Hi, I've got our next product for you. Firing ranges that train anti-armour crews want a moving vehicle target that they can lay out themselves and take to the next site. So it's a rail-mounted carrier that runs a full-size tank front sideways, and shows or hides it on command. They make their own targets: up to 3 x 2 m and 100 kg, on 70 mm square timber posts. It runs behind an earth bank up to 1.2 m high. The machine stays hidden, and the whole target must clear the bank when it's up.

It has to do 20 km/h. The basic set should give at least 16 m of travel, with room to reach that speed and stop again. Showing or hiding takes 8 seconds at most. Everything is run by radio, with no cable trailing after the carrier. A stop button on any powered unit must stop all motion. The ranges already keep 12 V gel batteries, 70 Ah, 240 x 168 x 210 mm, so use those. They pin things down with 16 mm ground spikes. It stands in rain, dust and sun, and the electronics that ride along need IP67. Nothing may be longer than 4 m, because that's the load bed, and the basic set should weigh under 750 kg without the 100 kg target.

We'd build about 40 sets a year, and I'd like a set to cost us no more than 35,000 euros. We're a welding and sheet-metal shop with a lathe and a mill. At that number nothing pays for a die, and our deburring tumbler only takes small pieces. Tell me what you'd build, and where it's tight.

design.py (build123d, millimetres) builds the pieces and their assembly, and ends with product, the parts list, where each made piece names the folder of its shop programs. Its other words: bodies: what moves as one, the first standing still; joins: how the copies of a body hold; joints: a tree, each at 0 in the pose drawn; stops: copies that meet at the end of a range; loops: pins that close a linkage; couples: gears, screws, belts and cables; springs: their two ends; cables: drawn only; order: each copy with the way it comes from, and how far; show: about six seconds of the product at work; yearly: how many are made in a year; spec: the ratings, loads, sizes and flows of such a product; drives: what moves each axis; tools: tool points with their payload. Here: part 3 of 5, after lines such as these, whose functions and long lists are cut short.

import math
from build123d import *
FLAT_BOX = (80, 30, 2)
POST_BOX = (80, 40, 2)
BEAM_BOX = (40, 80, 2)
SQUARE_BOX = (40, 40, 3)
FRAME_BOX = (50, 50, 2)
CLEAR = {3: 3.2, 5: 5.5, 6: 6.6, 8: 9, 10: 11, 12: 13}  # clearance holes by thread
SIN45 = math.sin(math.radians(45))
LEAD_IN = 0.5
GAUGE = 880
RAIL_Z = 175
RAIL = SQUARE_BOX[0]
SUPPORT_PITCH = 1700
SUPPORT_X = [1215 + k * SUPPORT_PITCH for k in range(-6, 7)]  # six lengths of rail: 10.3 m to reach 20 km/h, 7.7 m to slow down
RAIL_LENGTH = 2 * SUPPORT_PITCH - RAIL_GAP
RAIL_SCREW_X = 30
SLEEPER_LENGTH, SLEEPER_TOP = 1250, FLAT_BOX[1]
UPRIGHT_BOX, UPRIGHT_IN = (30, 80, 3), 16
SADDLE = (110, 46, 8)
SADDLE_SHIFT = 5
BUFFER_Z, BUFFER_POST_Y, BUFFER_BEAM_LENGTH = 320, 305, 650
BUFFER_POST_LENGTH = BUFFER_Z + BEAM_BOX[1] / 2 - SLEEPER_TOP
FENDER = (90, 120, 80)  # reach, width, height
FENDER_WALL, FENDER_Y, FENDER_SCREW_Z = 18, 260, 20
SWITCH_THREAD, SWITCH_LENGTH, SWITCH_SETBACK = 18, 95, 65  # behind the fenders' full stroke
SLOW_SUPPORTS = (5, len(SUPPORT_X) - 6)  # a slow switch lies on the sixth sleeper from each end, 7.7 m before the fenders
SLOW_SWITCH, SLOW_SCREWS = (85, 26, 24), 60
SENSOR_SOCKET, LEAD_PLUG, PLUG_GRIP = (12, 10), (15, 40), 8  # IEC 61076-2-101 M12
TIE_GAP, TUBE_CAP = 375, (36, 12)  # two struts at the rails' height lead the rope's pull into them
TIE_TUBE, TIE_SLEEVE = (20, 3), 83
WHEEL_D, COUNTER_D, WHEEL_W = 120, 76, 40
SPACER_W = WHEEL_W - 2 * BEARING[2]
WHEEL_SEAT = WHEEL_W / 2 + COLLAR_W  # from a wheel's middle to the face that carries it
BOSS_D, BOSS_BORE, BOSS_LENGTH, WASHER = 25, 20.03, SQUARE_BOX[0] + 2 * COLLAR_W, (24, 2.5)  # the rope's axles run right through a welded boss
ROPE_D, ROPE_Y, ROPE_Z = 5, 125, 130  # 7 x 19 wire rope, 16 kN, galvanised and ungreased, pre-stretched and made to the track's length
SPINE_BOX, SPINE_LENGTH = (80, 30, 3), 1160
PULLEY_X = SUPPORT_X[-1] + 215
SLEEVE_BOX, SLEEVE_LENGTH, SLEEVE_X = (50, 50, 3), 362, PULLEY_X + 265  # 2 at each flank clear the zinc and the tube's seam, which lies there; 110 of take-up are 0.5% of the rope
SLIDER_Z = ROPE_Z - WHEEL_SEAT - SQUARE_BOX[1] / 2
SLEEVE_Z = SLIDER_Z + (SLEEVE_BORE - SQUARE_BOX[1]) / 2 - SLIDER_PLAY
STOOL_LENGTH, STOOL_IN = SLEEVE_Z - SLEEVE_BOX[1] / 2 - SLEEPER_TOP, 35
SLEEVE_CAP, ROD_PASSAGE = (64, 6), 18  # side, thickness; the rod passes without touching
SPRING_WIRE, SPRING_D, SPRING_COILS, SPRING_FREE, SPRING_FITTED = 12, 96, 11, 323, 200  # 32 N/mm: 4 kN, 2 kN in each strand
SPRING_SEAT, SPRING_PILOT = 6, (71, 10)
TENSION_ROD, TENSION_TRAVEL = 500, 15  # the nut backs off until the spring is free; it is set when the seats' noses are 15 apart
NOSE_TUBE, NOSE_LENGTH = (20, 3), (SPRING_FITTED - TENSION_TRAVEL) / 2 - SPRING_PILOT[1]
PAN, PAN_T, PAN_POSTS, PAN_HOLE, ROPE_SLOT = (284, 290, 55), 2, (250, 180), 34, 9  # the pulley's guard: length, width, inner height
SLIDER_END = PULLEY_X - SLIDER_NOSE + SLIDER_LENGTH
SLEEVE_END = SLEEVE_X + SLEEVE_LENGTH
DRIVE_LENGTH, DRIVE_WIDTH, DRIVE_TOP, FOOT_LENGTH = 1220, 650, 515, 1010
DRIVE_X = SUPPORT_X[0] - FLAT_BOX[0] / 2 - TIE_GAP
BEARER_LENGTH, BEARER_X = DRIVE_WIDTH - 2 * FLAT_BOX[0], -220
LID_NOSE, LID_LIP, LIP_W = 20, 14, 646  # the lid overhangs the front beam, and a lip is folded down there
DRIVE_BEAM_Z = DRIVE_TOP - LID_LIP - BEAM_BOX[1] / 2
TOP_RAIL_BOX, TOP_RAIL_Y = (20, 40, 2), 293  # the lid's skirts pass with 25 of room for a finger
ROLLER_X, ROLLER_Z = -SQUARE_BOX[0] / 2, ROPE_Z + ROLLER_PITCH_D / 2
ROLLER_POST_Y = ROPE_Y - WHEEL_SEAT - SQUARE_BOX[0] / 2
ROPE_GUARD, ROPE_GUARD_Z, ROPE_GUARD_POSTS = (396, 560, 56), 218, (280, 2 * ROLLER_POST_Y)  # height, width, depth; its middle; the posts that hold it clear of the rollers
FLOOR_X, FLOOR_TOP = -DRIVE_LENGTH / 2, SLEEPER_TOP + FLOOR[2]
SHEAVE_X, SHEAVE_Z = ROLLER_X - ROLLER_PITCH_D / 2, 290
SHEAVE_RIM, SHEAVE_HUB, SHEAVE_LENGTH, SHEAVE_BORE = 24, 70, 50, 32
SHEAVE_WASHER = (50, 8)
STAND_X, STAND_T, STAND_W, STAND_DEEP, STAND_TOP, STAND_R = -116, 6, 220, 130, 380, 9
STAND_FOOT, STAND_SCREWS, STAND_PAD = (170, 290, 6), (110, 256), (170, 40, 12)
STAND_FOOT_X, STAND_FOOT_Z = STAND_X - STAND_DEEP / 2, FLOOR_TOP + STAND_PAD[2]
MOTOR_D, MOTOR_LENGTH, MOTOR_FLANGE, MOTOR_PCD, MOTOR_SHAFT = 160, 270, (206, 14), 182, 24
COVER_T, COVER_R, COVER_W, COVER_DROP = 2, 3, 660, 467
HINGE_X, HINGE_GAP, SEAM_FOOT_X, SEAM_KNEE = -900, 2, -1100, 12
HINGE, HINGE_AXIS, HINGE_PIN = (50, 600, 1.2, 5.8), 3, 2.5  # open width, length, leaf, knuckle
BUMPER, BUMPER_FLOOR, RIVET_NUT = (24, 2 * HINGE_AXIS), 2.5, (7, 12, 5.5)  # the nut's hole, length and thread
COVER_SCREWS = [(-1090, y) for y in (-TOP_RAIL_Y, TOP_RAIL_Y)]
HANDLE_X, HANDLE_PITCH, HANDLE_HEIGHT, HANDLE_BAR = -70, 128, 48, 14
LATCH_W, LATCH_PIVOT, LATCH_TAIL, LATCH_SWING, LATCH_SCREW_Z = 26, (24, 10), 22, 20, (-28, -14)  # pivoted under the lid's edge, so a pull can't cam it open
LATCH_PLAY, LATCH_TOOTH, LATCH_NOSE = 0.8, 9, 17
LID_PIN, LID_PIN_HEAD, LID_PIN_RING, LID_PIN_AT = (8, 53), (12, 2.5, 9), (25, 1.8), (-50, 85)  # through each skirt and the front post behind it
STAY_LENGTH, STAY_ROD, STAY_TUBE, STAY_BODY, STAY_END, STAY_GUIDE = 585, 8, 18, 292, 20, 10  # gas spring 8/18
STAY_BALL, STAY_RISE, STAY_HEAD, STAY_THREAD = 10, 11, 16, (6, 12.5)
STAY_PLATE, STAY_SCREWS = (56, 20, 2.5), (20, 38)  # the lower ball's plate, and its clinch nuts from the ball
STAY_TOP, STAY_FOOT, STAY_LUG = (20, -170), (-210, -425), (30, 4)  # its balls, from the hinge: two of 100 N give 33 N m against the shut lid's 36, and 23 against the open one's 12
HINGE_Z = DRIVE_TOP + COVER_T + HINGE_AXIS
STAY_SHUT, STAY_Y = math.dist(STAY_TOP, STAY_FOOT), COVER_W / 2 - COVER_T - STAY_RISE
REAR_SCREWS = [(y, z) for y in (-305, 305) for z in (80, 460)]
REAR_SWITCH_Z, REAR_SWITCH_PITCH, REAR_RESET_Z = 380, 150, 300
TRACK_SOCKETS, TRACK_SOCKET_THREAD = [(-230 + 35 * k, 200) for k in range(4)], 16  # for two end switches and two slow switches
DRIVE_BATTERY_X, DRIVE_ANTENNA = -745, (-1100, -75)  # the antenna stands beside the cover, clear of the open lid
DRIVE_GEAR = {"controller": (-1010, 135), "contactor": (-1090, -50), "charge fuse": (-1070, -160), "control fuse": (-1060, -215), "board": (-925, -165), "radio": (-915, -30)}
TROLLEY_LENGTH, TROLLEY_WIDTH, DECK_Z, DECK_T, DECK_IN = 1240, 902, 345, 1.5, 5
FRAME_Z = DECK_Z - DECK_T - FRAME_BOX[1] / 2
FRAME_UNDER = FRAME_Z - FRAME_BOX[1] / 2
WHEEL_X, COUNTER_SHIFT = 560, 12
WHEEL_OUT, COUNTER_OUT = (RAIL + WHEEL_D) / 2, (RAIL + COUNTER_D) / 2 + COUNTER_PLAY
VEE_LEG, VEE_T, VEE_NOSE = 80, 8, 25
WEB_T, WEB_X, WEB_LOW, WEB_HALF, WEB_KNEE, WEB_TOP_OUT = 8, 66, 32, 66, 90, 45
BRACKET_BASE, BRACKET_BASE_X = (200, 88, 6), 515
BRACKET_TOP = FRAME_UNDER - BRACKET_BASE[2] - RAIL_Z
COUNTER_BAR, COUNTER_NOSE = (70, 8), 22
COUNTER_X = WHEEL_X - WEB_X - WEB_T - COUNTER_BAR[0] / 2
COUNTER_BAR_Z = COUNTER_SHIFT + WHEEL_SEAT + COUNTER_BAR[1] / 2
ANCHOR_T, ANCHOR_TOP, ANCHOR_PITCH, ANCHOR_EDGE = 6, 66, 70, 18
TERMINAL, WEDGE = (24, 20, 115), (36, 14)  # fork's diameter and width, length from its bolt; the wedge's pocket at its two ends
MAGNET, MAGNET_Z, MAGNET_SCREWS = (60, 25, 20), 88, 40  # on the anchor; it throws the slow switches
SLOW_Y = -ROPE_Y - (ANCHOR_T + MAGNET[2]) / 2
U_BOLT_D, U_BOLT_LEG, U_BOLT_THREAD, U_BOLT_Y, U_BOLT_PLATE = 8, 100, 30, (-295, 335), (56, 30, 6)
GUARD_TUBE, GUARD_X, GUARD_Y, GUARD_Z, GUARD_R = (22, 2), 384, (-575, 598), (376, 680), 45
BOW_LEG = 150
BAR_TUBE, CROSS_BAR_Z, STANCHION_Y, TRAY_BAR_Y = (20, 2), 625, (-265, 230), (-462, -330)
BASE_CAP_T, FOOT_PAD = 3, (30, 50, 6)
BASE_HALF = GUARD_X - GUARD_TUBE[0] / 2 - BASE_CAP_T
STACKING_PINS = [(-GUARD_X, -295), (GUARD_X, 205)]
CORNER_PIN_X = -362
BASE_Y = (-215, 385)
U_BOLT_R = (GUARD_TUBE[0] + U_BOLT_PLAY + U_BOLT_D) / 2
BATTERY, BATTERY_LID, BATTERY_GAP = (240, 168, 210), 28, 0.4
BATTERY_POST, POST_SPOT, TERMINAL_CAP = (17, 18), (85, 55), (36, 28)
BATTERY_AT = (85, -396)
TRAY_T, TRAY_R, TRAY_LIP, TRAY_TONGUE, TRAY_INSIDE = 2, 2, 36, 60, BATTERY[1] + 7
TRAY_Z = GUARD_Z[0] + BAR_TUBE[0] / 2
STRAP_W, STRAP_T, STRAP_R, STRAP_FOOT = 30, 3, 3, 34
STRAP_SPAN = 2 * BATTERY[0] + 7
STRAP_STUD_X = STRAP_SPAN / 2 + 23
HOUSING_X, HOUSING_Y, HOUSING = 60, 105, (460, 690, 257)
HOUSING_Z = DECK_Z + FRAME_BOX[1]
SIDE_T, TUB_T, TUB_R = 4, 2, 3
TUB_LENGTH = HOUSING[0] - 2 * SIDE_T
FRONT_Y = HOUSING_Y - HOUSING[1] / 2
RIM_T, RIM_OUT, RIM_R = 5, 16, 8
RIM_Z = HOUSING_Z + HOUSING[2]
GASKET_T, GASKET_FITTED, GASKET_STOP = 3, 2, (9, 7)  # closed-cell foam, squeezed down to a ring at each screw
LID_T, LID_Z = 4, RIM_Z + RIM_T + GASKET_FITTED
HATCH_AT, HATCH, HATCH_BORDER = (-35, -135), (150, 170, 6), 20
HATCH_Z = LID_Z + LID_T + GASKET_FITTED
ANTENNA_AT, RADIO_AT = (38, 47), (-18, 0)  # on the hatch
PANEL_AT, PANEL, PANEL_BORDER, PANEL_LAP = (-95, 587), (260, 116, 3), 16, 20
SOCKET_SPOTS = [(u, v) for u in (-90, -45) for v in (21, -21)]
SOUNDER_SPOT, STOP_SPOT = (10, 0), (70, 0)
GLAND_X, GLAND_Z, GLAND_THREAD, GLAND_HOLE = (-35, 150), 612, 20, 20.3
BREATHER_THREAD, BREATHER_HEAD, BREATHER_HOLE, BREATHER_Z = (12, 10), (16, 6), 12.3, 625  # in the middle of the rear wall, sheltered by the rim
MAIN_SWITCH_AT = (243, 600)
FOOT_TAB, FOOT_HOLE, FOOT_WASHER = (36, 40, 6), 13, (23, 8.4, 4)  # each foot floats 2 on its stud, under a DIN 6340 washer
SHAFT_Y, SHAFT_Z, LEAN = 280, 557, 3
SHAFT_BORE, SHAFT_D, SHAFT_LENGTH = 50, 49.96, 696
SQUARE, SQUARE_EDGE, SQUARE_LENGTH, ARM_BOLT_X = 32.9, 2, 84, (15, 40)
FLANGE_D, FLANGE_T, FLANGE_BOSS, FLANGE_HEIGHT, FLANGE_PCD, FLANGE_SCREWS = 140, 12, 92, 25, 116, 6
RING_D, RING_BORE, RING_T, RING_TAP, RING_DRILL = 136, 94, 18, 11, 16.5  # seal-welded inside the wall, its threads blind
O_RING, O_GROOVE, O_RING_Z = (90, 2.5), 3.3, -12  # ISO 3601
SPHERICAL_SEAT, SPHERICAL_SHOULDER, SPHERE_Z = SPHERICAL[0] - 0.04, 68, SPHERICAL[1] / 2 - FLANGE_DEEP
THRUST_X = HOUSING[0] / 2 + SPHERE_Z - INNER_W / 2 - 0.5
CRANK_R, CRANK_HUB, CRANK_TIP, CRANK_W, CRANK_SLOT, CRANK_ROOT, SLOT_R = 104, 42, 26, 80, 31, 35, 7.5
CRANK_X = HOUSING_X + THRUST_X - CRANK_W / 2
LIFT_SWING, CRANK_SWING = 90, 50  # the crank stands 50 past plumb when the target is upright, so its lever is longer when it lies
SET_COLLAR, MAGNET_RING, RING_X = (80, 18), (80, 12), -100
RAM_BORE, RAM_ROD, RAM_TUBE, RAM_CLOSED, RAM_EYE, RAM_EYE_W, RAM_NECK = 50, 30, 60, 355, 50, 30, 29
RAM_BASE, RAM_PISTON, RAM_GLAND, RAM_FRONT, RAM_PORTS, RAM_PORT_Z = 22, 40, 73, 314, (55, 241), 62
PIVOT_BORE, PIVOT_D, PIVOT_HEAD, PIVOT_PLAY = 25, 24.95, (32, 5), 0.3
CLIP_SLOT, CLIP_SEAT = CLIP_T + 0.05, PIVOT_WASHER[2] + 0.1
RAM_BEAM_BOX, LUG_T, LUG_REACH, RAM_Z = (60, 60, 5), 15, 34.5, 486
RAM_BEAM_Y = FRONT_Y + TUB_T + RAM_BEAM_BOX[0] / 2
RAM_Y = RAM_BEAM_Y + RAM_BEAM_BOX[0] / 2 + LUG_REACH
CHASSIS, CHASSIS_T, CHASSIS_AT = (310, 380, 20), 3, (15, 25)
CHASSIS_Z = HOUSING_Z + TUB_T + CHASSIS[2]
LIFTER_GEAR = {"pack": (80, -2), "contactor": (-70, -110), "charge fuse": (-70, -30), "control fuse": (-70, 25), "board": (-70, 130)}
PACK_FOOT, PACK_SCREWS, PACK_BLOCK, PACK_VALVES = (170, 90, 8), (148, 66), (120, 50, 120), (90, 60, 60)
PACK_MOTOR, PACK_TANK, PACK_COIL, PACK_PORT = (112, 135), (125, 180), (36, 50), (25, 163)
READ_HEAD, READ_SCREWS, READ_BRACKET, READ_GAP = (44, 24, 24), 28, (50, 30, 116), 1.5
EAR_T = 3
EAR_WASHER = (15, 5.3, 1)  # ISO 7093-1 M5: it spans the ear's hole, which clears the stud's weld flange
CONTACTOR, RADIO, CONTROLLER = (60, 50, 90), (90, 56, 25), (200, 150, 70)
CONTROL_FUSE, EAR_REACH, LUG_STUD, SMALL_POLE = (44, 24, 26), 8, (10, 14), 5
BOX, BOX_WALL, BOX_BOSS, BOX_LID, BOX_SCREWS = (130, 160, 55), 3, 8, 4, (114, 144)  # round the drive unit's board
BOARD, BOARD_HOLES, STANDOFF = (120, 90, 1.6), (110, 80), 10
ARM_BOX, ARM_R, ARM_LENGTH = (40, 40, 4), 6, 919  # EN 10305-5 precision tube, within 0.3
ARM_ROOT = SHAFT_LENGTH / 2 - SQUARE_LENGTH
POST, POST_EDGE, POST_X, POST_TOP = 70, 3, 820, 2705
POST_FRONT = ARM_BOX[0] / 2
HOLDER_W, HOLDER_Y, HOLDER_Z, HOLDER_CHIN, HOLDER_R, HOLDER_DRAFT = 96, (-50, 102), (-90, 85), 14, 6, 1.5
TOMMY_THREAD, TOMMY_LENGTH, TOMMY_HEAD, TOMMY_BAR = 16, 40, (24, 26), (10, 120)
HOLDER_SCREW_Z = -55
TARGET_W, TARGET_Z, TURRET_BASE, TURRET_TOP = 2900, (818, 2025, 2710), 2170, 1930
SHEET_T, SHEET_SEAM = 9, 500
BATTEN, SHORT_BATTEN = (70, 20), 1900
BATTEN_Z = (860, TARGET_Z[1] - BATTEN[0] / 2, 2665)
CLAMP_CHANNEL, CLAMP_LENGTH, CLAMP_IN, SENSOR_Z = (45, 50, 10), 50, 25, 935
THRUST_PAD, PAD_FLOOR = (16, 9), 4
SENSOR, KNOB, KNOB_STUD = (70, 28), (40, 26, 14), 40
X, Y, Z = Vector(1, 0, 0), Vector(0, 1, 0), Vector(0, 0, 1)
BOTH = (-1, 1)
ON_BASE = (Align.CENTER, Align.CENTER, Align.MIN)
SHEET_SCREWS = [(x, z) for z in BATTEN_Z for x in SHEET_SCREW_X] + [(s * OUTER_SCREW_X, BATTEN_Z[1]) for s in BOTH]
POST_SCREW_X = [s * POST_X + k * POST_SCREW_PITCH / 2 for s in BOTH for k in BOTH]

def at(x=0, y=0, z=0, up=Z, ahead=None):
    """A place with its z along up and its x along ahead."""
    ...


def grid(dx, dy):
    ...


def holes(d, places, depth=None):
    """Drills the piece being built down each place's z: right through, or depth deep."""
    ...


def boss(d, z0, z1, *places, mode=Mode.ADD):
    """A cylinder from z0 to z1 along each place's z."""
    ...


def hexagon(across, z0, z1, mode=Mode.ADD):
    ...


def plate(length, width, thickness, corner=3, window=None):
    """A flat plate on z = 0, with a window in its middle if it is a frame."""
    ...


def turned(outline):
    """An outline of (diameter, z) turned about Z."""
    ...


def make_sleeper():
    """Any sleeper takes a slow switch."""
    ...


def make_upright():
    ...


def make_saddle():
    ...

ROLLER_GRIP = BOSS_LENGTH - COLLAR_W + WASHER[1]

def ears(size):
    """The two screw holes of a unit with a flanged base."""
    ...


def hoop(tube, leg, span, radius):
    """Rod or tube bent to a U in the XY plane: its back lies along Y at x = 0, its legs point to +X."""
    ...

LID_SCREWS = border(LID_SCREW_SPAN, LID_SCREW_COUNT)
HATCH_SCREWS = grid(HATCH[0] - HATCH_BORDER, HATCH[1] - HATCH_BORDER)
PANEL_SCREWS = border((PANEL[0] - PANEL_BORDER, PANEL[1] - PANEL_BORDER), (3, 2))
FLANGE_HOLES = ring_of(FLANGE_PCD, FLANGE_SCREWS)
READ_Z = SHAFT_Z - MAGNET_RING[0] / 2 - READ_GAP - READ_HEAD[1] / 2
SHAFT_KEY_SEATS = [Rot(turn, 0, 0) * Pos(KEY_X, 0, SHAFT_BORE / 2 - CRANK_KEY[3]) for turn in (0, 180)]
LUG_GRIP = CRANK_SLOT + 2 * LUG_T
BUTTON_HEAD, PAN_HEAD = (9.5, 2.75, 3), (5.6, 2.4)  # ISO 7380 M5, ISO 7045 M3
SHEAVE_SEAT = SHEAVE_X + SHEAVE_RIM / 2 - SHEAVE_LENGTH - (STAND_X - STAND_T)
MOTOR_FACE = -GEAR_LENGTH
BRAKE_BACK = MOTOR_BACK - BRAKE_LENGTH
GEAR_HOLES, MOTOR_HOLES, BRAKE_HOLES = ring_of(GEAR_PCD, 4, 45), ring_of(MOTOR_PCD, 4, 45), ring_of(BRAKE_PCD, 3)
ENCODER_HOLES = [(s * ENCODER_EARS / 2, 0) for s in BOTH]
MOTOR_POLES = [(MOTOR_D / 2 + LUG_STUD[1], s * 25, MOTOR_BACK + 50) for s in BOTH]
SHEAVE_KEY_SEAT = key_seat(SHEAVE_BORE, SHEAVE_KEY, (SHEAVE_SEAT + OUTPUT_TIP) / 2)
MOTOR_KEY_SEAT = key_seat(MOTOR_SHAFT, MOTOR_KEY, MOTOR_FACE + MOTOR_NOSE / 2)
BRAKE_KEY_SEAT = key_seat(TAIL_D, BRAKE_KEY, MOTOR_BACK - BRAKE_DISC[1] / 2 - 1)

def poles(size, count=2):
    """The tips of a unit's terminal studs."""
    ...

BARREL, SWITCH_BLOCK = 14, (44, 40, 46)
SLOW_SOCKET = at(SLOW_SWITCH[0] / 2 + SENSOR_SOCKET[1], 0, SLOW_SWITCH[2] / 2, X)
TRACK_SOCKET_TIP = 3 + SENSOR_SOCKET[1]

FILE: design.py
def make_read_head():
    with BuildPart() as head:
        add(plate(*READ_HEAD))
        holes(CLEAR[5], [(s * READ_SCREWS / 2, 0) for s in BOTH])
    return head.part


def make_hit_sensor():
    with BuildPart() as sensor:
        boss(SENSOR[0], 0, SENSOR[1])
        fillet(sensor.edges().sort_by(Axis.Z)[-1], 8)
        boss(8, 0.5 - CLAMP_CHANNEL[2], 0)
    return sensor.part


# ================================================================ hand fittings
def make_star_knob():
    d, height, hub = KNOB
    with BuildPart() as knob:
        with BuildSketch(Plane.XY.offset(height / 2)):
            Circle(d / 2)
            with PolarLocations(0.6 * d, 7):
                Circle(0.18 * d, mode=Mode.SUBTRACT)
        extrude(amount=height / 2)
        boss(hub, 0, height / 2)
        boss(8, -KNOB_STUD, 0)
    return knob.part


def make_thrust_pad():
    d, height = THRUST_PAD
    return turned([(0, 0), (d, 0), (d, 3), (d - 4, height), (8.1, height), (8.1, PAD_FLOOR), (0, PAD_FLOOR)])


def make_tommy_screw():
    """Its tip lies on z = 0."""
    with BuildPart() as screw:
        boss(TOMMY_THREAD, 0, TOMMY_LENGTH)
        boss(TOMMY_HEAD[0], TOMMY_LENGTH, TOMMY_LENGTH + TOMMY_HEAD[1])
        boss(TOMMY_BAR[0], -TOMMY_HEAD[0], TOMMY_BAR[1] - TOMMY_HEAD[0], at(0, 0, TOMMY_LENGTH + TOMMY_HEAD[1] / 2, -Y))
    return screw.part


def make_handle():
    with BuildPart() as handle:
        add(at(0, 0, HANDLE_HEIGHT, X, -Z) * hoop((HANDLE_BAR, 0), HANDLE_HEIGHT, HANDLE_PITCH, 1.4 * HANDLE_BAR))
        holes(5, [at(0, s * HANDLE_PITCH / 2, 0, -Z) for s in BOTH], 12)
    return handle.part


def make_latch_base():
    """On the beam's face at z = 0, with y up."""
    y, z = LATCH_PIVOT
    with BuildPart() as base:
        add(plate(LATCH_W, BEAM_BOX[1] - 8, EAR_T))
        with Locations(*[(s * (LATCH_W - EAR_T) / 2, y) for s in BOTH]):
            Box(EAR_T, 12, z + 5, align=ON_BASE)
        boss(4, -LATCH_W / 2, LATCH_W / 2, at(0, y, z, X))
        holes(CLEAR[5], [(0, screw) for screw in LATCH_SCREW_Z])
    return base.part


def make_latch_hook():
    """Its spring holds it over the lid's edge, which slides down its steep nose; a thumb on its tail swings it clear."""
    (y, z), lid, half = LATCH_PIVOT, DRIVE_TOP + COVER_T + LATCH_PLAY - DRIVE_BEAM_Z, LATCH_W / 2 - EAR_T - 0.1
    swing, throat, tooth = math.radians(LATCH_SWING), LID_NOSE + 1, LID_NOSE - LATCH_TOOTH
    tail = z - (z - EAR_T - LATCH_TAIL * math.sin(swing)) / math.cos(swing)
    with BuildPart() as hook:
        with BuildSketch(Plane.YZ):
            Polygon((y - LATCH_TAIL, tail), (y, z - 4), (y + 8, EAR_T), (y + 11, EAR_T), (y + 15, throat), (lid, throat), (lid, tooth), (lid + 1, tooth),
                    (lid + LATCH_NOSE, throat + 1), (lid + LATCH_NOSE, throat + 4), (y + 12, throat + 4), (y, z + 4), (y - LATCH_TAIL, tail + 3), align=None)
        extrude(amount=half, both=True)
        holes(4.1, [at(0, y, z, X)])
    return hook.part


LID_PIN_EYE = sum(LID_PIN_HEAD[1:]) - 3

def make_lid_pin():
    """A detent pin, its shoulder on z = 0; the ring hangs toward +X; its ball is left out"""
    (d, length), (head, shoulder, tab), (loop, wire) = LID_PIN, LID_PIN_HEAD, LID_PIN_RING
    with BuildPart() as pin:
        add(turned([(0, -length), (d - 2, -length), (d, 1 - length), (d, 0), (head, 0), (head, shoulder), (d, shoulder), (d, shoulder + tab), (0, shoulder + tab)]))
        with Locations(((loop - wire) / 2, 0, LID_PIN_EYE)):
            Torus((loop - wire) / 2, wire / 2)
    return pin.part


def make_ball_stud():
    with BuildPart() as stud:
        boss(STAY_THREAD[0], -STAY_THREAD[1], 0)
        hexagon(8, 0, 4)
        boss(5, 4, STAY_RISE)
        with Locations((0, 0, STAY_RISE)):
            Sphere(STAY_BALL / 2)
    return stud.part


def make_ball_plate():
    """It reaches along +X from its ball."""
    length, width, thickness = STAY_PLATE
    nuts = [(x, 0) for x in STAY_SCREWS]
    with BuildPart() as bracket:
        add(Pos((length - width) / 2) * plate(length, width, thickness, width / 2 - 1))
        boss(9, thickness, thickness + 3, *nuts)
        boss(5, thickness, STAY_RISE)
        with Locations((0, 0, STAY_RISE)):
            Sphere(STAY_BALL / 2)
        holes(5, nuts)
    return bracket.part


def ball_socket():
    """Round a ball at the origin, open toward -Z, its shank along +X."""
    with BuildPart() as socket:
        boss(STAY_HEAD, -3, STAY_BALL - 3)
        boss(STAY_BALL, STAY_BALL / 2 + 1, STAY_END, at(up=X))
        Sphere(STAY_BALL / 2 + 0.1, mode=Mode.SUBTRACT)
    return socket.part


def make_stay_rod():
    """Its piston meets the tube's guide when the spring is right out."""
    piston = STAY_LENGTH - STAY_END - STAY_BODY + STAY_GUIDE
    with BuildPart() as rod:
        add(ball_socket())
        boss(STAY_ROD, STAY_END, piston, at(up=X))
        boss(STAY_TUBE - 3.1, piston, piston + 8, at(up=X))
    return rod.part


def make_stay_tube():
    with BuildPart() as tube:
        add(ball_socket())
        boss(STAY_TUBE, STAY_END, STAY_END + STAY_BODY, at(up=X))
        boss(STAY_TUBE - 3, STAY_END + 6, STAY_END + STAY_BODY - STAY_GUIDE, at(up=X), mode=Mode.SUBTRACT)
        holes(STAY_ROD + 0.1, [at(STAY_END + STAY_BODY, up=X)], STAY_GUIDE)
    return tube.part


def hinge_leaf(side):
    """One leaf of the piano hinge; the rear one holds the pin."""
    width, length, leaf, knuckle = HINGE
    pitch = length / 10
    with BuildPart() as half:
        with Locations((side * (width + knuckle + 1) / 4, 0)):
            Box((width - knuckle - 1) / 2, length, leaf, align=ON_BASE)
        for k in range(side > 0, 10, 2):
            with Locations((side * width / 4, (k - 4.5) * pitch)):
                Box(width / 2, pitch - 0.2, leaf, align=ON_BASE)
            boss(knuckle, (k - 5) * pitch + 0.1, (k - 4) * pitch - 0.1, at(0, 0, HINGE_AXIS, Y))
        if side > 0:
            holes(HINGE_PIN + 0.1, [at(0, 0, HINGE_AXIS, Y)])
        else:
            boss(HINGE_PIN, -length / 2, length / 2, at(0, 0, HINGE_AXIS, Y))
    return half.part


def make_lid_bumper():
    (d, height), recess = BUMPER, BUTTON_HEAD[0] + 1.5
    return turned([(CLEAR[5], 0), (d, 0), (d - 3, height), (recess, height), (recess, BUMPER_FLOOR), (CLEAR[5], BUMPER_FLOOR)])


def make_rivet_nut():
    """With a flush head, which lies on z = 0."""
    d, length, thread = RIVET_NUT
    return turned([(5.6, 0), (d, 0), (d, -length), (5, -length), (5, thread - length), (5.6, thread - length)])


# ================================================================ where each copy lies
def on(frames, *places):
    return [frame * place for frame in frames for place in places]


def spread(spots, z=0, up=Z):
    return [at(x, y, z, up) for x, y in spots]


ACROSS, DIAMOND = Rot(0, 0, 90), Rot(45, 0, 0)
SIDES = [Rot(0, 0, turn) * Pos(0, -GAUGE / 2, RAIL_Z) for turn in (0, 180)]  # on each rail's centre, y toward the other
SUPPORTS = on([Pos(x) for x in SUPPORT_X], *SIDES)
RAILS = on(on([Pos(x) for x in SUPPORT_X[1::2]], *SIDES), DIAMOND)
ENDS = [Pos(SUPPORT_X[0]), Pos(SUPPORT_X[-1]) * Rot(0, 0, 180)]  # x toward the track
SLEEPER_X = [*SUPPORT_X, SUPPORT_X[-1] + FLAT_BOX[0] + SPINE_LENGTH]
BUFFER_FACE = POST_BOX[0] / 2 + BEAM_BOX[0]
DRIVE = Pos(DRIVE_X)
FENDER_BEAMS = on(ENDS, Pos(BUFFER_FACE, 0, BUFFER_Z)) + [DRIVE * Pos(0, 0, DRIVE_BEAM_Z)]
END_SWITCHES = on(FENDER_BEAMS[:2], at(FENDER[0] - SWITCH_SETBACK, up=X))
SLOW_SWITCHES = [at(SUPPORT_X[k], SLOW_Y, SLEEPER_TOP, Z, -Y) for k in SLOW_SUPPORTS]
SLOW_HOLES = on(SLOW_SWITCHES, *[Pos(s * SLOW_SCREWS / 2) for s in BOTH])
FOOT_X = (-FLAT_BOX[0] / 2, FLAT_BOX[0] / 2 - DRIVE_LENGTH)
POST_Y = [s * (DRIVE_WIDTH - POST_BOX[1]) / 2 for s in BOTH]
TIES = [DRIVE * Pos(0, y, RAIL_Z) for y in POST_Y]
GEAR = DRIVE * at(STAND_X - STAND_T, 0, SHEAVE_Z, X, Z)
SHEAVE = DRIVE * at(SHEAVE_X, 0, SHEAVE_Z, X, Z)
REAR = DRIVE * at(-DRIVE_LENGTH - COVER_T, 0, 0, X, Y)
HINGE_AT = DRIVE * Pos(HINGE_X, 0, DRIVE_TOP + COVER_T)
BUMPERS = on([DRIVE], *spread(COVER_SCREWS, DRIVE_TOP + COVER_T))
LATCH_AT = DRIVE * at(0, 0, DRIVE_BEAM_Z, X, Y)
ROPE_GUARD_AT = DRIVE * at(PAN[2] + COVER_T, 0, ROPE_GUARD_Z, -X, Z)
REAR_SWITCH, REAR_STOP, REAR_SOUNDER = [REAR * at(k * REAR_SWITCH_PITCH, REAR_SWITCH_Z, 0, -Z) for k in (-1, 0, 1)]
REAR_CHARGE, REAR_RESET = [REAR * at(k * REAR_SWITCH_PITCH, REAR_RESET_Z, 0, -Z) for k in (-1, 0)]
REAR_SOCKETS = on([REAR], *spread(TRACK_SOCKETS, 0, -Z))
LEAD_PLUGS = (on(END_SWITCHES, at(0, 0, -SWITCH_LENGTH - SENSOR_SOCKET[1], -Z)) + on(SLOW_SWITCHES, SLOW_SOCKET)
              + on(REAR_SOCKETS, Pos(0, 0, TRACK_SOCKET_TIP)))
STAY_WAY = Vector(STAY_TOP[0] - STAY_FOOT[0], 0, STAY_TOP[1] - STAY_FOOT[1]).normalized()
STAYS = [DRIVE * at(HINGE_X + STAY_FOOT[0], s * STAY_Y, HINGE_Z + STAY_FOOT[1], s * Y, STAY_WAY) for s in BOTH]  # on the lower ball, z outward
STAY_TUBES = on(STAYS, at(STAY_SHUT, up=-Z, ahead=-X))
BALL_PLATES = [DRIVE * at(HINGE_X + STAY_FOOT[0], s * (STAY_Y - STAY_RISE), HINGE_Z + STAY_FOOT[1], s * Y, Z) for s in BOTH]
LID_PINS = [DRIVE * at(LID_PIN_AT[0], s * COVER_W / 2, LID_PIN_AT[1], s * Y, -Z) for s in BOTH]
IN_DRIVE = {unit: DRIVE * Pos(*spot, FLOOR_TOP) for unit, spot in DRIVE_GEAR.items()}
BOX_PLACE = IN_DRIVE["board"] * ACROSS
STAND = DRIVE * Pos(STAND_FOOT_X, 0, STAND_FOOT_Z)
SPRING_X = SLEEVE_END + SLEEVE_CAP[1] + SPRING_SEAT
SPRING_SEATS = [at(SPRING_X, 0, SLIDER_Z, X), at(SPRING_X + SPRING_FITTED, 0, SLIDER_Z, -X)]
PAN_PLACE = Pos(PULLEY_X, 0, SLIDER_Z + SQUARE_BOX[1] / 2)
PAN_TOP = PAN[2] + 2 * PAN_T

CORNERS = [(side, s) for side in SIDES for s in BOTH]
WHEELS = [side * DIAMOND * place for side, s in CORNERS for place in (at(s * WHEEL_X, 0, WHEEL_OUT, Y), at(s * WHEEL_X, WHEEL_OUT, 0))]
COUNTERS = [side * DIAMOND * at(s * COUNTER_X, -COUNTER_OUT, COUNTER_SHIFT) for side, s in CORNERS]
ROLLERS = [DRIVE * at(ROLLER_X, s * ROPE_Y, ROLLER_Z, -s * Y) for s in BOTH]
PULLEY = at(PULLEY_X, 0, ROPE_Z, -Z)
HUBS = WHEELS + COUNTERS + ROLLERS + [PULLEY]  # z toward the plate that carries the axle
SHORT_HUBS, LONG_HUBS = WHEELS + COUNTERS, ROLLERS + [PULLEY]
BEARING_SEATS = [at(0, 0, s * SPACER_W / 2, s * Z) for s in BOTH]
TERMINALS = [at(s * ANCHOR_PITCH / 2, -ROPE_Y, ROPE_Z, -Y, s * X) for s in BOTH]
MAGNET_PLACE = at(0, -ROPE_Y - ANCHOR_T / 2, MAGNET_Z, -Y)
MAGNET_HOLES = [MAGNET_PLACE * Pos(s * MAGNET_SCREWS / 2) for s in BOTH]
U_BOLTS = [Pos(s * GUARD_X, y) for s in BOTH for y in U_BOLT_Y]

GUARD_MIDDLE = sum(GUARD_Z) / 2
BANKS = [Pos(*BATTERY_AT, TRAY_Z + TRAY_T), DRIVE * Pos(DRIVE_BATTERY_X, 0, FLOOR_TOP + TRAY_T) * ACROSS]
BATTERIES = on(BANKS, *[Pos(s * (BATTERY[0] + BATTERY_GAP) / 2) for s in BOTH])
STRAP_STUDS = on(BANKS, *[Pos(s * STRAP_STUD_X) for s in BOTH])
PLUS_POSTS = on(BATTERIES, Pos(*POST_SPOT, BATTERY[2]))
TRAY_LINERS = on(BATTERIES, *[at(0, s * TRAY_INSIDE / 2, TRAY_LIP - TRAY_T - 1 - STRAP_W / 2, -s * Y) for s in BOTH])
STRAP_LINERS = on(BANKS, *[at(s * STRAP_SPAN / 2, 0, (BATTERY[2] - BATTERY_LID) / 2, -s * X, Z) for s in BOTH])
FEET = [at(HOUSING_X + s * (HOUSING[0] + FOOT_TAB[0]) / 2, y, HOUSING_Z + FOOT_PAD[2], Z, s * X) for s in BOTH for y in BASE_Y]
FLANGES = [at(HOUSING_X + s * HOUSING[0] / 2, SHAFT_Y, SHAFT_Z, s * X, Y) for s in BOTH]
LID = Pos(HOUSING_X, HOUSING_Y, LID_Z)
HATCH_PLACE = Pos(*HATCH_AT, HATCH_Z)
WINDOW = at(HOUSING_X - HOUSING[0] / 2, *PANEL_AT, -X, -Y)
PANEL_FACE = WINDOW * Pos(0, 0, GASKET_FITTED + PANEL[2])
SOCKETS = on([PANEL_FACE], *spread(SOCKET_SPOTS))
STOPS = [PANEL_FACE * Pos(*STOP_SPOT), REAR_STOP]
SOUNDERS = [PANEL_FACE * Pos(*SOUNDER_SPOT), REAR_SOUNDER]
MAIN_SWITCHES = [at(MAIN_SWITCH_AT[0], FRONT_Y, MAIN_SWITCH_AT[1], -Y), REAR_SWITCH]
GLANDS = [at(x, FRONT_Y, GLAND_Z, -Y) for x in GLAND_X]
BREATHER = at(HOUSING_X, FRONT_Y + HOUSING[1], BREATHER_Z, Y)
IN_LIFTER = {unit: Pos(*spot, CHASSIS_Z) for unit, spot in LIFTER_GEAR.items()}
BOARDS = on([IN_LIFTER["board"], IN_DRIVE["board"] * Pos(0, 0, BOX_BOSS)], Pos(0, 0, STANDOFF))
PACK_STUDS = on([IN_LIFTER["pack"]], *spread(grid(*PACK_SCREWS)))
RADIOS = [HATCH_PLACE * at(*RADIO_AT, 0, -Z, -Y), IN_DRIVE["radio"] * Rot(0, 0, 180)]
ANTENNAS = [HATCH_PLACE * Pos(*ANTENNA_AT, HATCH[2]), DRIVE * at(DRIVE_ANTENNA[0], COVER_W / 2, DRIVE_TOP + DRIVE_ANTENNA[1], Y, -X)]
READ_PLACE = at(RING_X + MAGNET_RING[1] / 2, SHAFT_Y + READ_HEAD[2] / 2, READ_Z, -Y)

LIFT = Pos(0, SHAFT_Y, SHAFT_Z) * Rot(-LEAN, 0, 0)
CRANK = LIFT * at(CRANK_X, 0, 0, X, (0, math.sin(math.radians(CRANK_SWING)), -math.cos(math.radians(CRANK_SWING))))
CRANK_PIN = CRANK * Pos(CRANK_R, 0, -CRANK_W / 2)
ANCHOR_PIN = at(CRANK_X - LUG_GRIP / 2, RAM_Y, RAM_Z, X)
PIN_SHOULDERS = [at(*(pin * Pos(0, 0, grip + PIVOT_PLAY)).position, X, -Z) for pin, grip in ((ANCHOR_PIN, LUG_GRIP), (CRANK_PIN, CRANK_W))]
RAM_REACH = (CRANK * Pos(CRANK_R)).position - Vector(CRANK_X, RAM_Y, RAM_Z)
RAM = at(CRANK_X, RAM_Y, RAM_Z, X.cross(RAM_REACH.normalized()), RAM_REACH.normalized())
ELBOWS = [RAM * Pos(x, 0, RAM_PORT_Z) * Rot(0, 0, -90 * s) for s, x in zip(BOTH, RAM_PORTS)]
UNIONS = [IN_LIFTER["pack"] * at(PACK_PORT[0], s * PACK_VALVES[1] / 2, PACK_PORT[1], s * Y) for s in BOTH]
COLLARS = [LIFT * at(x, 0, 0, X, Z) for x in (HOUSING_X - THRUST_X, CRANK_X - CRANK_W / 2 - SET_COLLAR[1])]  # on the left bearing, and as the crank's shoulder
ARMS = [LIFT * at(HOUSING_X + s * ARM_ROOT, 0, 0, Z, s * X) for s in BOTH]
HOLDERS = [LIFT * Pos(s * POST_X) for s in BOTH]
FACE = LIFT * at(0, POST_FRONT - BATTEN[1], 0, -Y)  # the back of the sheets
LATHS = [FACE * Pos(0, z, -BATTEN[1]) for z in BATTEN_Z]
SENSOR_X = TARGET_W / 2 - CLAMP_IN
SENSORS = [FACE * Pos(s * SENSOR_X, SENSOR_Z, SHEET_T + CLAMP_CHANNEL[2]) for s in BOTH]


def behind(place, thickness):
    """The back of the panel that a device stands on."""
    return place * at(0, 0, -thickness, -Z)


def ear_studs(*units):
    return [stud for place, size in units for stud in on([place], *spread(ears(size)))]


UNIT_SIZES = {"contactor": CONTACTOR, "charge fuse": CONTROL_FUSE, "control fuse": CONTROL_FUSE}
DRIVE_EARS = ear_studs(*[(IN_DRIVE[unit], size) for unit, size in UNIT_SIZES.items()], (IN_DRIVE["controller"], CONTROLLER), (RADIOS[1], RADIO), (BOX_PLACE, BOX))
LIFTER_EARS = ear_studs(*[(IN_LIFTER[unit], size) for unit, size in UNIT_SIZES.items()])
RADIO_EARS = ear_studs((RADIOS[0], RADIO))
EAR_NUT = Pos(0, 0, EAR_T + EAR_WASHER[2])
PANEL_STUDS = on([WINDOW], *spread(PANEL_SCREWS))
HATCH_STUDS = on([HATCH_PLACE], *spread(HATCH_SCREWS, -GASKET_FITTED))
READ_HOLES = [READ_PLACE * Pos(s * READ_SCREWS / 2) for s in BOTH]
POWER_STUDS = (on([IN_DRIVE["contactor"]], *[Pos(pole) for pole in poles(CONTACTOR)]) + on([IN_DRIVE["controller"]], *[Pos(pole) for pole in poles(CONTROLLER, 4)])
               + on([GEAR], *[at(*pole, X) for pole in MOTOR_POLES]) + on([behind(REAR_SWITCH, COVER_T)], *[Pos(pole) for pole in poles(SWITCH_BLOCK)]))


PLACES = {
    "Sleeper": [Pos(x, 0, SLEEPER_TOP / 2) * ACROSS for x in SLEEPER_X],
    "Upright": on(SUPPORTS, at(0, UPRIGHT_IN, SLEEPER_TOP - RAIL_Z, -X, Z)),
    "Saddle": on(SUPPORTS, DIAMOND * Pos(0, -SADDLE_SHIFT, -RAIL / 2 - SADDLE[2])),
    "Rail": RAILS,
    "Rail spigot": on([Pos(x) for x in SUPPORT_X[2:-1:2]], *SIDES),
    "Rail screw": on(RAILS, *[Pos(s * x, 0, SQUARE_BOX[2] - RAIL / 2) for s in BOTH for x in (RAIL_SCREW_X, SUPPORT_PITCH - RAIL_SCREW_X)]),
    "Rail plug": [rail * at(s * RAIL_LENGTH / 2, up=s * X) for rail, s in zip(RAILS[:2] + RAILS[-2:], (-1, 1, 1, -1))],
    "Foot plug": [at(x, s * SLEEPER_LENGTH / 2, SLEEPER_TOP / 2, s * Y) for x in SLEEPER_X for s in BOTH]
    + [DRIVE * at(x, s * FOOT_LENGTH / 2, SLEEPER_TOP / 2, s * Y) for x in FOOT_X for s in BOTH],
    "Buffer post": on(ENDS, *[at(0, s * BUFFER_POST_Y, SLEEPER_TOP, Y, Z) for s in BOTH]),
    "Buffer beam": on(ENDS, Pos(BUFFER_FACE - BEAM_BOX[0] / 2, 0, BUFFER_Z) * ACROSS),
    "Buffer plug": on(ENDS, *[at(0, s * BUFFER_POST_Y, SLEEPER_TOP + BUFFER_POST_LENGTH) for s in BOTH],
                      *[at(BUFFER_FACE - BEAM_BOX[0] / 2, s * BUFFER_BEAM_LENGTH / 2, BUFFER_Z, s * Y, Z) for s in BOTH]),
    "Fender": on(FENDER_BEAMS, *[at(0, s * FENDER_Y, 0, X) for s in BOTH]),
    "Fender screw": on(FENDER_BEAMS, *[at(-BEAM_BOX[2], y, z, -X) for y, z in grid(2 * FENDER_Y, 2 * FENDER_SCREW_Z)]),
    "End switch": END_SWITCHES,
    "Switch nut": on(FENDER_BEAMS[:2], at(up=X), at(-BEAM_BOX[0], up=-X)),
    "Slow switch": SLOW_SWITCHES, "Slow switch screw": on(SLOW_HOLES, Pos(0, 0, SLOW_SWITCH[2])),
    "Lead plug": LEAD_PLUGS,
    "Tie strut": on(TIES, at(TIE_GAP, ahead=-X)),
    "Strut cap": on(TIES, at(up=X)),
    "Tie sleeve": on(TIES, Pos(-POST_BOX[2] - TIE_SLEEVE / 2)),
    "Tie bolt": on(TIES, at(-POST_BOX[2] - TIE_SLEEVE, up=-X)),

    "Spine": [Pos(sum(SLEEPER_X[-2:]) / 2, 0, SLEEPER_TOP / 2)],
    "Stool": [at(x, 0, SLEEPER_TOP, Y, Z) for x in (SLEEVE_X + STOOL_IN, SLEEVE_END - STOOL_IN)],
    "Tension sleeve": [Pos(SLEEVE_X, 0, SLEEVE_Z)],
    "Sleeve cap": [at(SLEEVE_END, 0, SLEEVE_Z, X)],
    "Tension slider": [Pos(PULLEY_X, 0, SLIDER_Z)],
    "Slider cap": [at(SLIDER_END, 0, SLIDER_Z, X)],
    "Tension rod": [at(SLIDER_END - 5 + TENSION_ROD, 0, SLIDER_Z, X)],
    "Rod nut": [at(SPRING_X + SPRING_FITTED + SPRING_SEAT, 0, SLIDER_Z, X)],
    "Tension spring": [at(SPRING_X, 0, SLIDER_Z, X)],
    "Spring seat": SPRING_SEATS,
    "Seat nose": on(SPRING_SEATS, at(0, 0, SPRING_PILOT[1] + NOSE_LENGTH / 2, Y, Z)),
    "Pulley pan": [PAN_PLACE * ACROSS],
    "Pulley cover": [PAN_PLACE * at(0, 0, PAN_TOP, -Z)],
    "Cover post": on([PAN_PLACE], *spread(grid(*PAN_POSTS), PAN_T)) + on([ROPE_GUARD_AT], *spread(grid(*ROPE_GUARD_POSTS), PAN[2] + COVER_T, -Z)),
    "Pan screw": on([PAN_PLACE], *spread(grid(*PAN_POSTS), 0, -Z), *spread(grid(*PAN_POSTS), PAN_TOP)),

    "Wheel": WHEELS, "Counter wheel": COUNTERS, "Rope roller": ROLLERS, "Return pulley": [PULLEY],
    "Bearing inner": on(HUBS, *BEARING_SEATS), "Bearing outer": on(HUBS, *BEARING_SEATS),
    "Bearing spacer": on(HUBS, Pos(0, 0, -SPACER_W / 2)),
    "Axle collar": on(SHORT_HUBS, Pos(0, 0, WHEEL_W / 2)),
    "Axle boss": on(LONG_HUBS, Pos(0, 0, WHEEL_W / 2)),
    "Washer": on(LONG_HUBS, Pos(0, 0, WHEEL_W / 2 + BOSS_LENGTH)) + on(COUNTERS, Pos(0, 0, WHEEL_SEAT + COUNTER_BAR[1])),
    "Wheel axle": on(SHORT_HUBS, Pos(0, 0, -WHEEL_W / 2)),
    "Roller axle": on(LONG_HUBS, Pos(0, 0, -WHEEL_W / 2)),
    "Axle nut": on(WHEELS, Pos(0, 0, WHEEL_SEAT + VEE_T)) + on(COUNTERS, Pos(0, 0, WHEEL_SEAT + COUNTER_BAR[1] + WASHER[1])) + on(LONG_HUBS, Pos(0, 0, WHEEL_SEAT + ROLLER_GRIP)),

    "Drive foot": [DRIVE * Pos(x, 0, SLEEPER_TOP / 2) * Rot(0, 0, -90) for x in FOOT_X],
    "Drive sill": [DRIVE * Pos(FLOOR_X, s * (DRIVE_WIDTH - FLAT_BOX[0]) / 2, SLEEPER_TOP / 2) for s in BOTH],
    "Drive bearer": [DRIVE * Pos(BEARER_X, 0, SLEEPER_TOP / 2) * ACROSS],
    "Drive floor": [DRIVE * Pos(FLOOR_X, 0, SLEEPER_TOP)],
    "Front post": [DRIVE * at(FOOT_X[0], y, SLEEPER_TOP, Y, Z) for y in POST_Y],
    "Rear post": [DRIVE * at(FOOT_X[1], y, SLEEPER_TOP, -Y, Z) for y in POST_Y],
    "Roller post": [DRIVE * at(ROLLER_X, s * ROLLER_POST_Y, SLEEPER_TOP, Y, Z) for s in BOTH],
    "Front beam": [DRIVE * Pos(ROLLER_X, 0, DRIVE_BEAM_Z) * ACROSS],
    "Rear beam": [DRIVE * Pos(-DRIVE_LENGTH - ROLLER_X, 0, DRIVE_TOP - SQUARE_BOX[1] / 2) * ACROSS],
    "Top rail": [DRIVE * Pos(FLOOR_X, s * TOP_RAIL_Y, DRIVE_TOP - TOP_RAIL_BOX[1] / 2) for s in BOTH],
    "Stay lug": [DRIVE * at(HINGE_X + STAY_FOOT[0], s * (STAY_Y - STAY_RISE), HINGE_Z + STAY_FOOT[1], -s * Y, s * X) for s in BOTH],
    "Drive tray": [BANKS[1] * Pos(0, 0, -TRAY_T)],
    "Stand pad": [STAND * Pos(0, s * STAND_SCREWS[1] / 2, -STAND_PAD[2]) for s in BOTH],
    "Stand foot": [STAND],
    "Stand screw": on([STAND], *spread(grid(*STAND_SCREWS), STAND_FOOT[2])),
    "Motor stand": [DRIVE * at(STAND_X, 0, SHEAVE_Z, -X, Z)],
    **{name: [GEAR] for name in ("Gearbox housing", "Gearbox output", "Gearbox input", "Motor stator", "Motor armature", "Brake body", "Brake disc", "Encoder body", "Encoder hub")},
    "Sheave key": [GEAR * SHEAVE_KEY_SEAT], "Motor key": [GEAR * MOTOR_KEY_SEAT], "Brake key": [GEAR * BRAKE_KEY_SEAT],
    "Gear screw": on([GEAR], *spread(GEAR_HOLES, STAND_T), *spread(MOTOR_HOLES, MOTOR_FACE - MOTOR_FLANGE[1], -Z)),
    "Brake screw": on([GEAR], *spread(BRAKE_HOLES, BRAKE_BACK, -Z)),
    "Sheave": [SHEAVE], "Sheave liner": [SHEAVE],
    "Sheave washer": [GEAR * Pos(0, 0, SHEAVE_SEAT + SHEAVE_LENGTH)],
    "Sheave screw": [GEAR * Pos(0, 0, SHEAVE_SEAT + SHEAVE_LENGTH + SHEAVE_WASHER[1])],
    "Motor controller": [IN_DRIVE["controller"]],
    "Drive fuse": [PLUS_POSTS[3] * Rot(0, 0, -90)],
    "Terminal boot": POWER_STUDS,
    "Reset button": [REAR_RESET], "Reset contacts": [behind(REAR_RESET, COVER_T)],
    "Track socket": REAR_SOCKETS, "Track socket nut": [behind(socket, COVER_T) for socket in REAR_SOCKETS],
    "Rear panel": [REAR],
    "Rope guard": [ROPE_GUARD_AT],
    "Drive cover": [DRIVE * Pos(0, 0, DRIVE_TOP)], "Drive lid": [DRIVE * Pos(0, 0, DRIVE_TOP)],
    "Hinge leaf": [HINGE_AT], "Hinge flap": [HINGE_AT],
    "Handle": [DRIVE * Pos(HANDLE_X, 0, DRIVE_TOP + COVER_T)],
    "Latch base": [LATCH_AT], "Latch hook": [LATCH_AT],
    "Lid bumper": BUMPERS,
    "Stay rod": STAYS, "Stay tube": STAY_TUBES,
    "Ball stud": on(STAY_TUBES, Pos(0, 0, -STAY_RISE)), "Ball plate": BALL_PLATES,
    "Stay nut": [behind(stay, STAY_RISE + COVER_T) for stay in STAY_TUBES],
    "Stay screw": [behind(hole, STAY_LUG[1]) for hole in on(BALL_PLATES, *[Pos(x) for x in STAY_SCREWS])],
    "Lid pin": LID_PINS,
    "Rivet nut": on([REAR], *spread(REAR_SCREWS, COVER_T, -Z)) + on(BUMPERS, Pos(0, 0, -COVER_T)) + [LATCH_AT * Pos(0, z) for z in LATCH_SCREW_Z] + SLOW_HOLES,
    "Cover screw": on([REAR], *spread(REAR_SCREWS, 0, -Z)) + on(BUMPERS, Pos(0, 0, BUMPER_FLOOR)) + [LATCH_AT * Pos(0, z, EAR_T) for z in LATCH_SCREW_Z]
    + on([ROPE_GUARD_AT], *spread(grid(*ROPE_GUARD_POSTS), 0, -Z)),
    "Handle screw": [DRIVE * at(HANDLE_X, s * HANDLE_PITCH / 2, DRIVE_TOP, -Z) for s in BOTH],
    "Encoder screw": on([GEAR], *spread(ENCODER_HOLES, BRAKE_BACK - EAR_T, -Z)),
    "Board box": [BOX_PLACE], "Box lid": [BOX_PLACE * Pos(0, 0, BOX[2])],
    "Box screw": on([BOX_PLACE], *spread(grid(*BOX_SCREWS), BOX[2] + BOX_LID)),
    "Floor stud": DRIVE_EARS, "Floor nut": on(DRIVE_EARS, EAR_NUT),
    "Ear washer": on(DRIVE_EARS + LIFTER_EARS + RADIO_EARS, Pos(0, 0, EAR_T)),
    "Drive stud": STRAP_STUDS[2:],
    "Drive stud nut": on(STRAP_STUDS[2:], Pos(0, 0, STRAP_T)),

    "Side tube": [Rot(0, 0, turn) * Pos(0, (FRAME_BOX[0] - TROLLEY_WIDTH) / 2, FRAME_Z) for turn in (0, 180)],
    "End tube": [Rot(0, 0, turn) * Pos(0, (FRAME_BOX[0] - TROLLEY_LENGTH) / 2, FRAME_Z) for turn in (90, 270)],
    "Cross tube": [Pos(s * GUARD_X, 0, FRAME_Z) * ACROSS for s in BOTH],
    "Deck": [Pos(0, 0, DECK_Z - DECK_T)],
    "Rope beam": [Pos(0, 0, FRAME_Z - FRAME_BOX[1]) * ACROSS],

    "Beam plug": [at(0, s * TROLLEY_WIDTH / 2, FRAME_Z - FRAME_BOX[1], s * Y) for s in BOTH],
    "Rope anchor": [at(0, ANCHOR_T / 2 - ROPE_Y, ROPE_Z, -Y)],
    "Rope terminal": TERMINALS,
    "Terminal bolt": on(TERMINALS, Pos(0, 0, TERMINAL[1] / 2)),
    "Terminal nut": on(TERMINALS, at(0, 0, -TERMINAL[1] / 2, -Z)),
    "Switch magnet": [MAGNET_PLACE],
    "Magnet screw": on(MAGNET_HOLES, Pos(0, 0, MAGNET[2])), "Magnet nut": [behind(hole, ANCHOR_T) for hole in MAGNET_HOLES],
    "Bracket base": [side * Pos(s * BRACKET_BASE_X, (GAUGE - TROLLEY_WIDTH + BRACKET_BASE[1]) / 2, BRACKET_TOP) for side, s in CORNERS],
    "Bracket web": [side * at(s * (WHEEL_X - WEB_X - WEB_T / 2) - WEB_T / 2, 0, 0, X, Y) for side, s in CORNERS],
    "Wheel vee": [side * Pos(s * WHEEL_X, 0, WHEEL_SEAT / SIN45) * Rot(0, 0, 90 - 90 * s) * DIAMOND for side, s in CORNERS],
    "Counter arm": [side * DIAMOND * at(s * COUNTER_X, -COUNTER_OUT, COUNTER_BAR_Z, Z, Y) for side, s in CORNERS],
    "U bolt": on(U_BOLTS, at(0, 0, GUARD_Z[0] + (GUARD_TUBE[0] + U_BOLT_D) / 2, -Y, -Z)),
    "Clamp block": on(U_BOLTS, Pos(0, 0, DECK_Z)),
    "U bolt plate": on(U_BOLTS, at(0, 0, FRAME_UNDER, -Z)),
    "U bolt nut": on(U_BOLTS, *[at(s * U_BOLT_R, 0, FRAME_UNDER - U_BOLT_PLATE[2], -Z) for s in BOTH]),

    "Base tube": [at(0, y, DECK_Z + FRAME_BOX[1] / 2, -Y) for y in BASE_Y],
    "Base cap": [at(s * BASE_HALF, y, DECK_Z + FRAME_BOX[1] / 2, s * X) for s in BOTH for y in BASE_Y],
    "Foot pad": on(FEET, Pos(0, 0, -FOOT_PAD[2])),
    "Guard rail": [at(s * GUARD_X, sum(GUARD_Y) / 2, z, Z, Y) for s in BOTH for z in GUARD_Z],
    "Guard bow": [at(s * GUARD_X, y, GUARD_MIDDLE, X, -k * Y) for s in BOTH for k, y in zip(BOTH, GUARD_Y)],
    "Guard joint": [at(s * GUARD_X, y - k * BOW_LEG, z, -k * Z, k * Y) for s in BOTH for k, y in zip(BOTH, GUARD_Y) for z in GUARD_Z],
    "Stanchion": [at(s * GUARD_X, y, GUARD_MIDDLE, Y, Z) for s in BOTH for y in STANCHION_Y],
    "Cross bar": [at(0, y, CROSS_BAR_Z) for y in GUARD_Y] + [at(0, y, GUARD_Z[0], Y) for y in TRAY_BAR_Y],
    "Stacking pin": spread(STACKING_PINS, GUARD_Z[1] + GUARD_TUBE[0] / 2) + [at(CORNER_PIN_X, GUARD_Y[1], CROSS_BAR_Z + BAR_TUBE[0] / 2)],
    "Battery tray": [Pos(*BATTERY_AT, TRAY_Z)],
    "Lifter stud": FEET + STRAP_STUDS[:2] + PACK_STUDS,
    "Foot washer": on(FEET, Pos(0, 0, FOOT_TAB[2])),
    "Lifter stud nut": on(FEET, Pos(0, 0, FOOT_TAB[2] + FOOT_WASHER[2])) + on(STRAP_STUDS[:2], Pos(0, 0, STRAP_T)) + on(PACK_STUDS, Pos(0, 0, PACK_FOOT[2])),
    "Battery case": BATTERIES, "Battery lid": BATTERIES, "Battery strap": BANKS, "Battery pad": on(BANKS, Pos(0, 0, BATTERY[2])),
    "Minus cap": on(BATTERIES, Pos(-POST_SPOT[0], POST_SPOT[1], BATTERY[2])),
    "Plus cap": PLUS_POSTS[::2],
    "Battery liner": TRAY_LINERS + STRAP_LINERS,

    "Housing tub": [Pos(HOUSING_X, HOUSING_Y, HOUSING_Z)],
    "Left wall": [at(HOUSING_X - HOUSING[0] / 2, up=X)], "Right wall": [at(HOUSING_X + TUB_LENGTH / 2, up=X)],
    "Ram beam": [Pos(HOUSING_X, RAM_BEAM_Y, RAM_Z)],
    "Ram lug": [at(CRANK_X + s * (CRANK_SLOT + LUG_T) / 2 - LUG_T / 2, RAM_Y, RAM_Z, X) for s in BOTH],
    "Chassis": [Pos(0, 0, CHASSIS_Z)],
    "Sensor bracket": [Pos(READ_PLACE.position.X, READ_PLACE.position.Y, HOUSING_Z + TUB_T)],
    "Housing foot": FEET,
    "Housing rim": [Pos(HOUSING_X, HOUSING_Y, RIM_Z)],
    "Lid gasket": [Pos(HOUSING_X, HOUSING_Y, RIM_Z + RIM_T)],
    "Housing lid": [LID],
    "Hatch gasket": [Pos(*HATCH_AT, LID_Z + LID_T)],
    "Radio hatch": [HATCH_PLACE],
    "Lid screw": on([LID], *spread(LID_SCREWS, LID_T)),
    "Hatch stud": HATCH_STUDS + RADIO_EARS,
    "Hatch nut": on(HATCH_STUDS, Pos(0, 0, GASKET_FITTED + HATCH[2])) + on(RADIO_EARS, EAR_NUT),
    "Gasket stop": PANEL_STUDS + HATCH_STUDS + on([LID], *spread(LID_SCREWS, -GASKET_FITTED)),
    "Panel gasket": [WINDOW],
    "Connector panel": [WINDOW * Pos(0, 0, GASKET_FITTED)],
    "Housing stud": PANEL_STUDS + LIFTER_EARS,
    "Housing nut": on(PANEL_STUDS, Pos(0, 0, GASKET_FITTED + PANEL[2])) + on(LIFTER_EARS, EAR_NUT),
    "Socket": SOCKETS[:3], "Socket nut": [behind(socket, PANEL[2]) for socket in SOCKETS[:3]],
    "Charge socket": [SOCKETS[3], REAR_CHARGE], "Charge socket nut": [behind(SOCKETS[3], PANEL[2]), behind(REAR_CHARGE, COVER_T)],
    "Sensor plug": on(SOCKETS[:2], Pos(0, 0, 3)), "Socket cap": on(SOCKETS[2:] + [REAR_CHARGE], Pos(0, 0, 3)),
    "Stop button": STOPS, "Stop contacts": [behind(STOPS[0], PANEL[2]), behind(STOPS[1], COVER_T)],
    "Sounder": SOUNDERS, "Sounder nut": [behind(SOUNDERS[0], PANEL[2]), behind(SOUNDERS[1], COVER_T)],
    "Main switch": MAIN_SWITCHES, "Switch contacts": [behind(MAIN_SWITCHES[0], TUB_T), behind(MAIN_SWITCHES[1], COVER_T)],
    "Gland": GLANDS, "Gland nut": [behind(gland, TUB_T) for gland in GLANDS],
    "Breather": [BREATHER], "Breather nut": [behind(BREATHER, TUB_T)],
    "Radio": RADIOS,
    "Antenna": ANTENNAS[:1], "Elbow antenna": ANTENNAS[1:], "Antenna nut": [behind(ANTENNAS[0], HATCH[2]), behind(ANTENNAS[1], COVER_T)],
    "Contactor": [IN_LIFTER["contactor"], IN_DRIVE["contactor"]],
    "Lifter fuse": PLUS_POSTS[1:2],
    "Charge fuse": [IN_LIFTER["charge fuse"], IN_DRIVE["charge fuse"]],
    "Control fuse": [IN_LIFTER["control fuse"], IN_DRIVE["control fuse"]],
    "Control board": BOARDS,
    "Standoff": on(BOARDS, *spread(grid(*BOARD_HOLES), -STANDOFF)),
    "Board screw": on(BOARDS, *spread(grid(*BOARD_HOLES), BOARD[2])),
    "Power pack": [IN_LIFTER["pack"]],
    "Hose union": UNIONS, "Hose elbow": ELBOWS,
    "Ram barrel": [RAM], "Ram rod": [RAM * Pos(RAM_REACH.length - RAM_CLOSED)],
    "Anchor pin": [ANCHOR_PIN], "Crank pin": [CRANK_PIN],
    "Pin washer": PIN_SHOULDERS, "Circlip": on(PIN_SHOULDERS, Pos(0, 0, CLIP_SEAT)),
    "Bearing flange": FLANGES,
    "Backing ring": on(FLANGES, Pos(0, 0, -SIDE_T - RING_T)),
    "O-ring": on(FLANGES, Pos(0, 0, O_RING_Z)),
    "Spherical outer": on(FLANGES, Pos(0, 0, SPHERE_Z)), "Spherical inner": on(FLANGES, Pos(0, 0, SPHERE_Z)),
    "Shaft seal": on(FLANGES, at(0, 0, FLANGE_HEIGHT - LEAD_IN, -Z)),
    "Flange screw": on(FLANGES, *spread(FLANGE_HOLES, FLANGE_T)),
    "Read head": [READ_PLACE],
    "Read head screw": on(READ_HOLES, Pos(0, 0, READ_HEAD[2])), "Read head nut": [behind(hole, CHASSIS_T) for hole in READ_HOLES],

    "Lift shaft": [LIFT * Pos(HOUSING_X)],
    "Crank key": on([LIFT * Pos(HOUSING_X)], *SHAFT_KEY_SEATS),
    "Crank": [CRANK],
    "Set collar": COLLARS,
    "Set screw": [CRANK * at(-SHAFT_D / 2 - 16, up=-X)] + on(COLLARS, at(SHAFT_D / 2 + 16, 0, SET_COLLAR[1] / 2, X)),
    "Magnet ring": [LIFT * at(RING_X, up=X)],
    "Arm": ARMS,
    "Arm bolt": on(ARMS, *[Pos(x, 0, ARM_BOX[1] / 2) for x in ARM_BOLT_X]),
    "Arm nut": on(ARMS, *[at(x, 0, -ARM_BOX[1] / 2, -Z) for x in ARM_BOLT_X]),
    "Arm plug": on(ARMS, at(ARM_LENGTH, up=X)),
    "Post holder": HOLDERS,
    "Tommy screw": on(HOLDERS, at(0, -POST_FRONT, 0, -Y)),
    "Post": on(HOLDERS, at(0, POST_FRONT + POST / 2, 0, -Y, Z)),
    "Long batten": LATHS[1:2], "Short batten": LATHS[::2],
    "Post screw": on(LATHS, *[Pos(x, 0, BATTEN[1]) for x in POST_SCREW_X]) + on(HOLDERS, at(0, HOLDER_Y[1], HOLDER_SCREW_Z, Y)),
    "Left sheet": [FACE], "Middle sheet": [FACE], "Right sheet": [FACE],
    "Sheet screw": on([FACE], *spread(SHEET_SCREWS, SHEET_T)),
    "Sensor clamp": [FACE * at(s * (TARGET_W / 2 + CLAMP_CHANNEL[2]), SENSOR_Z, SHEET_T + CLAMP_CHANNEL[2] - CLAMP_CHANNEL[0] / 2, -s * X) for s in BOTH],
    "Hit sensor": SENSORS,
    "Thrust pad": [FACE * at(s * SENSOR_X, SENSOR_Z, 0, -Z) for s in BOTH],
    "Star knob": [FACE * at(s * SENSOR_X, SENSOR_Z, -PAD_FLOOR - KNOB_STUD, -Z) for s in BOTH],
}


def copies(name, piece):
    return [place * piece for place in PLACES[name]]


if __name__ == "__main__":
    assembly = Compound(children=[
        *copies("Sleeper", make_sleeper()),  # Sleeper
        *copies("Upright", make_upright()),  # Upright
        *copies("Saddle", make_saddle()),  # Saddle
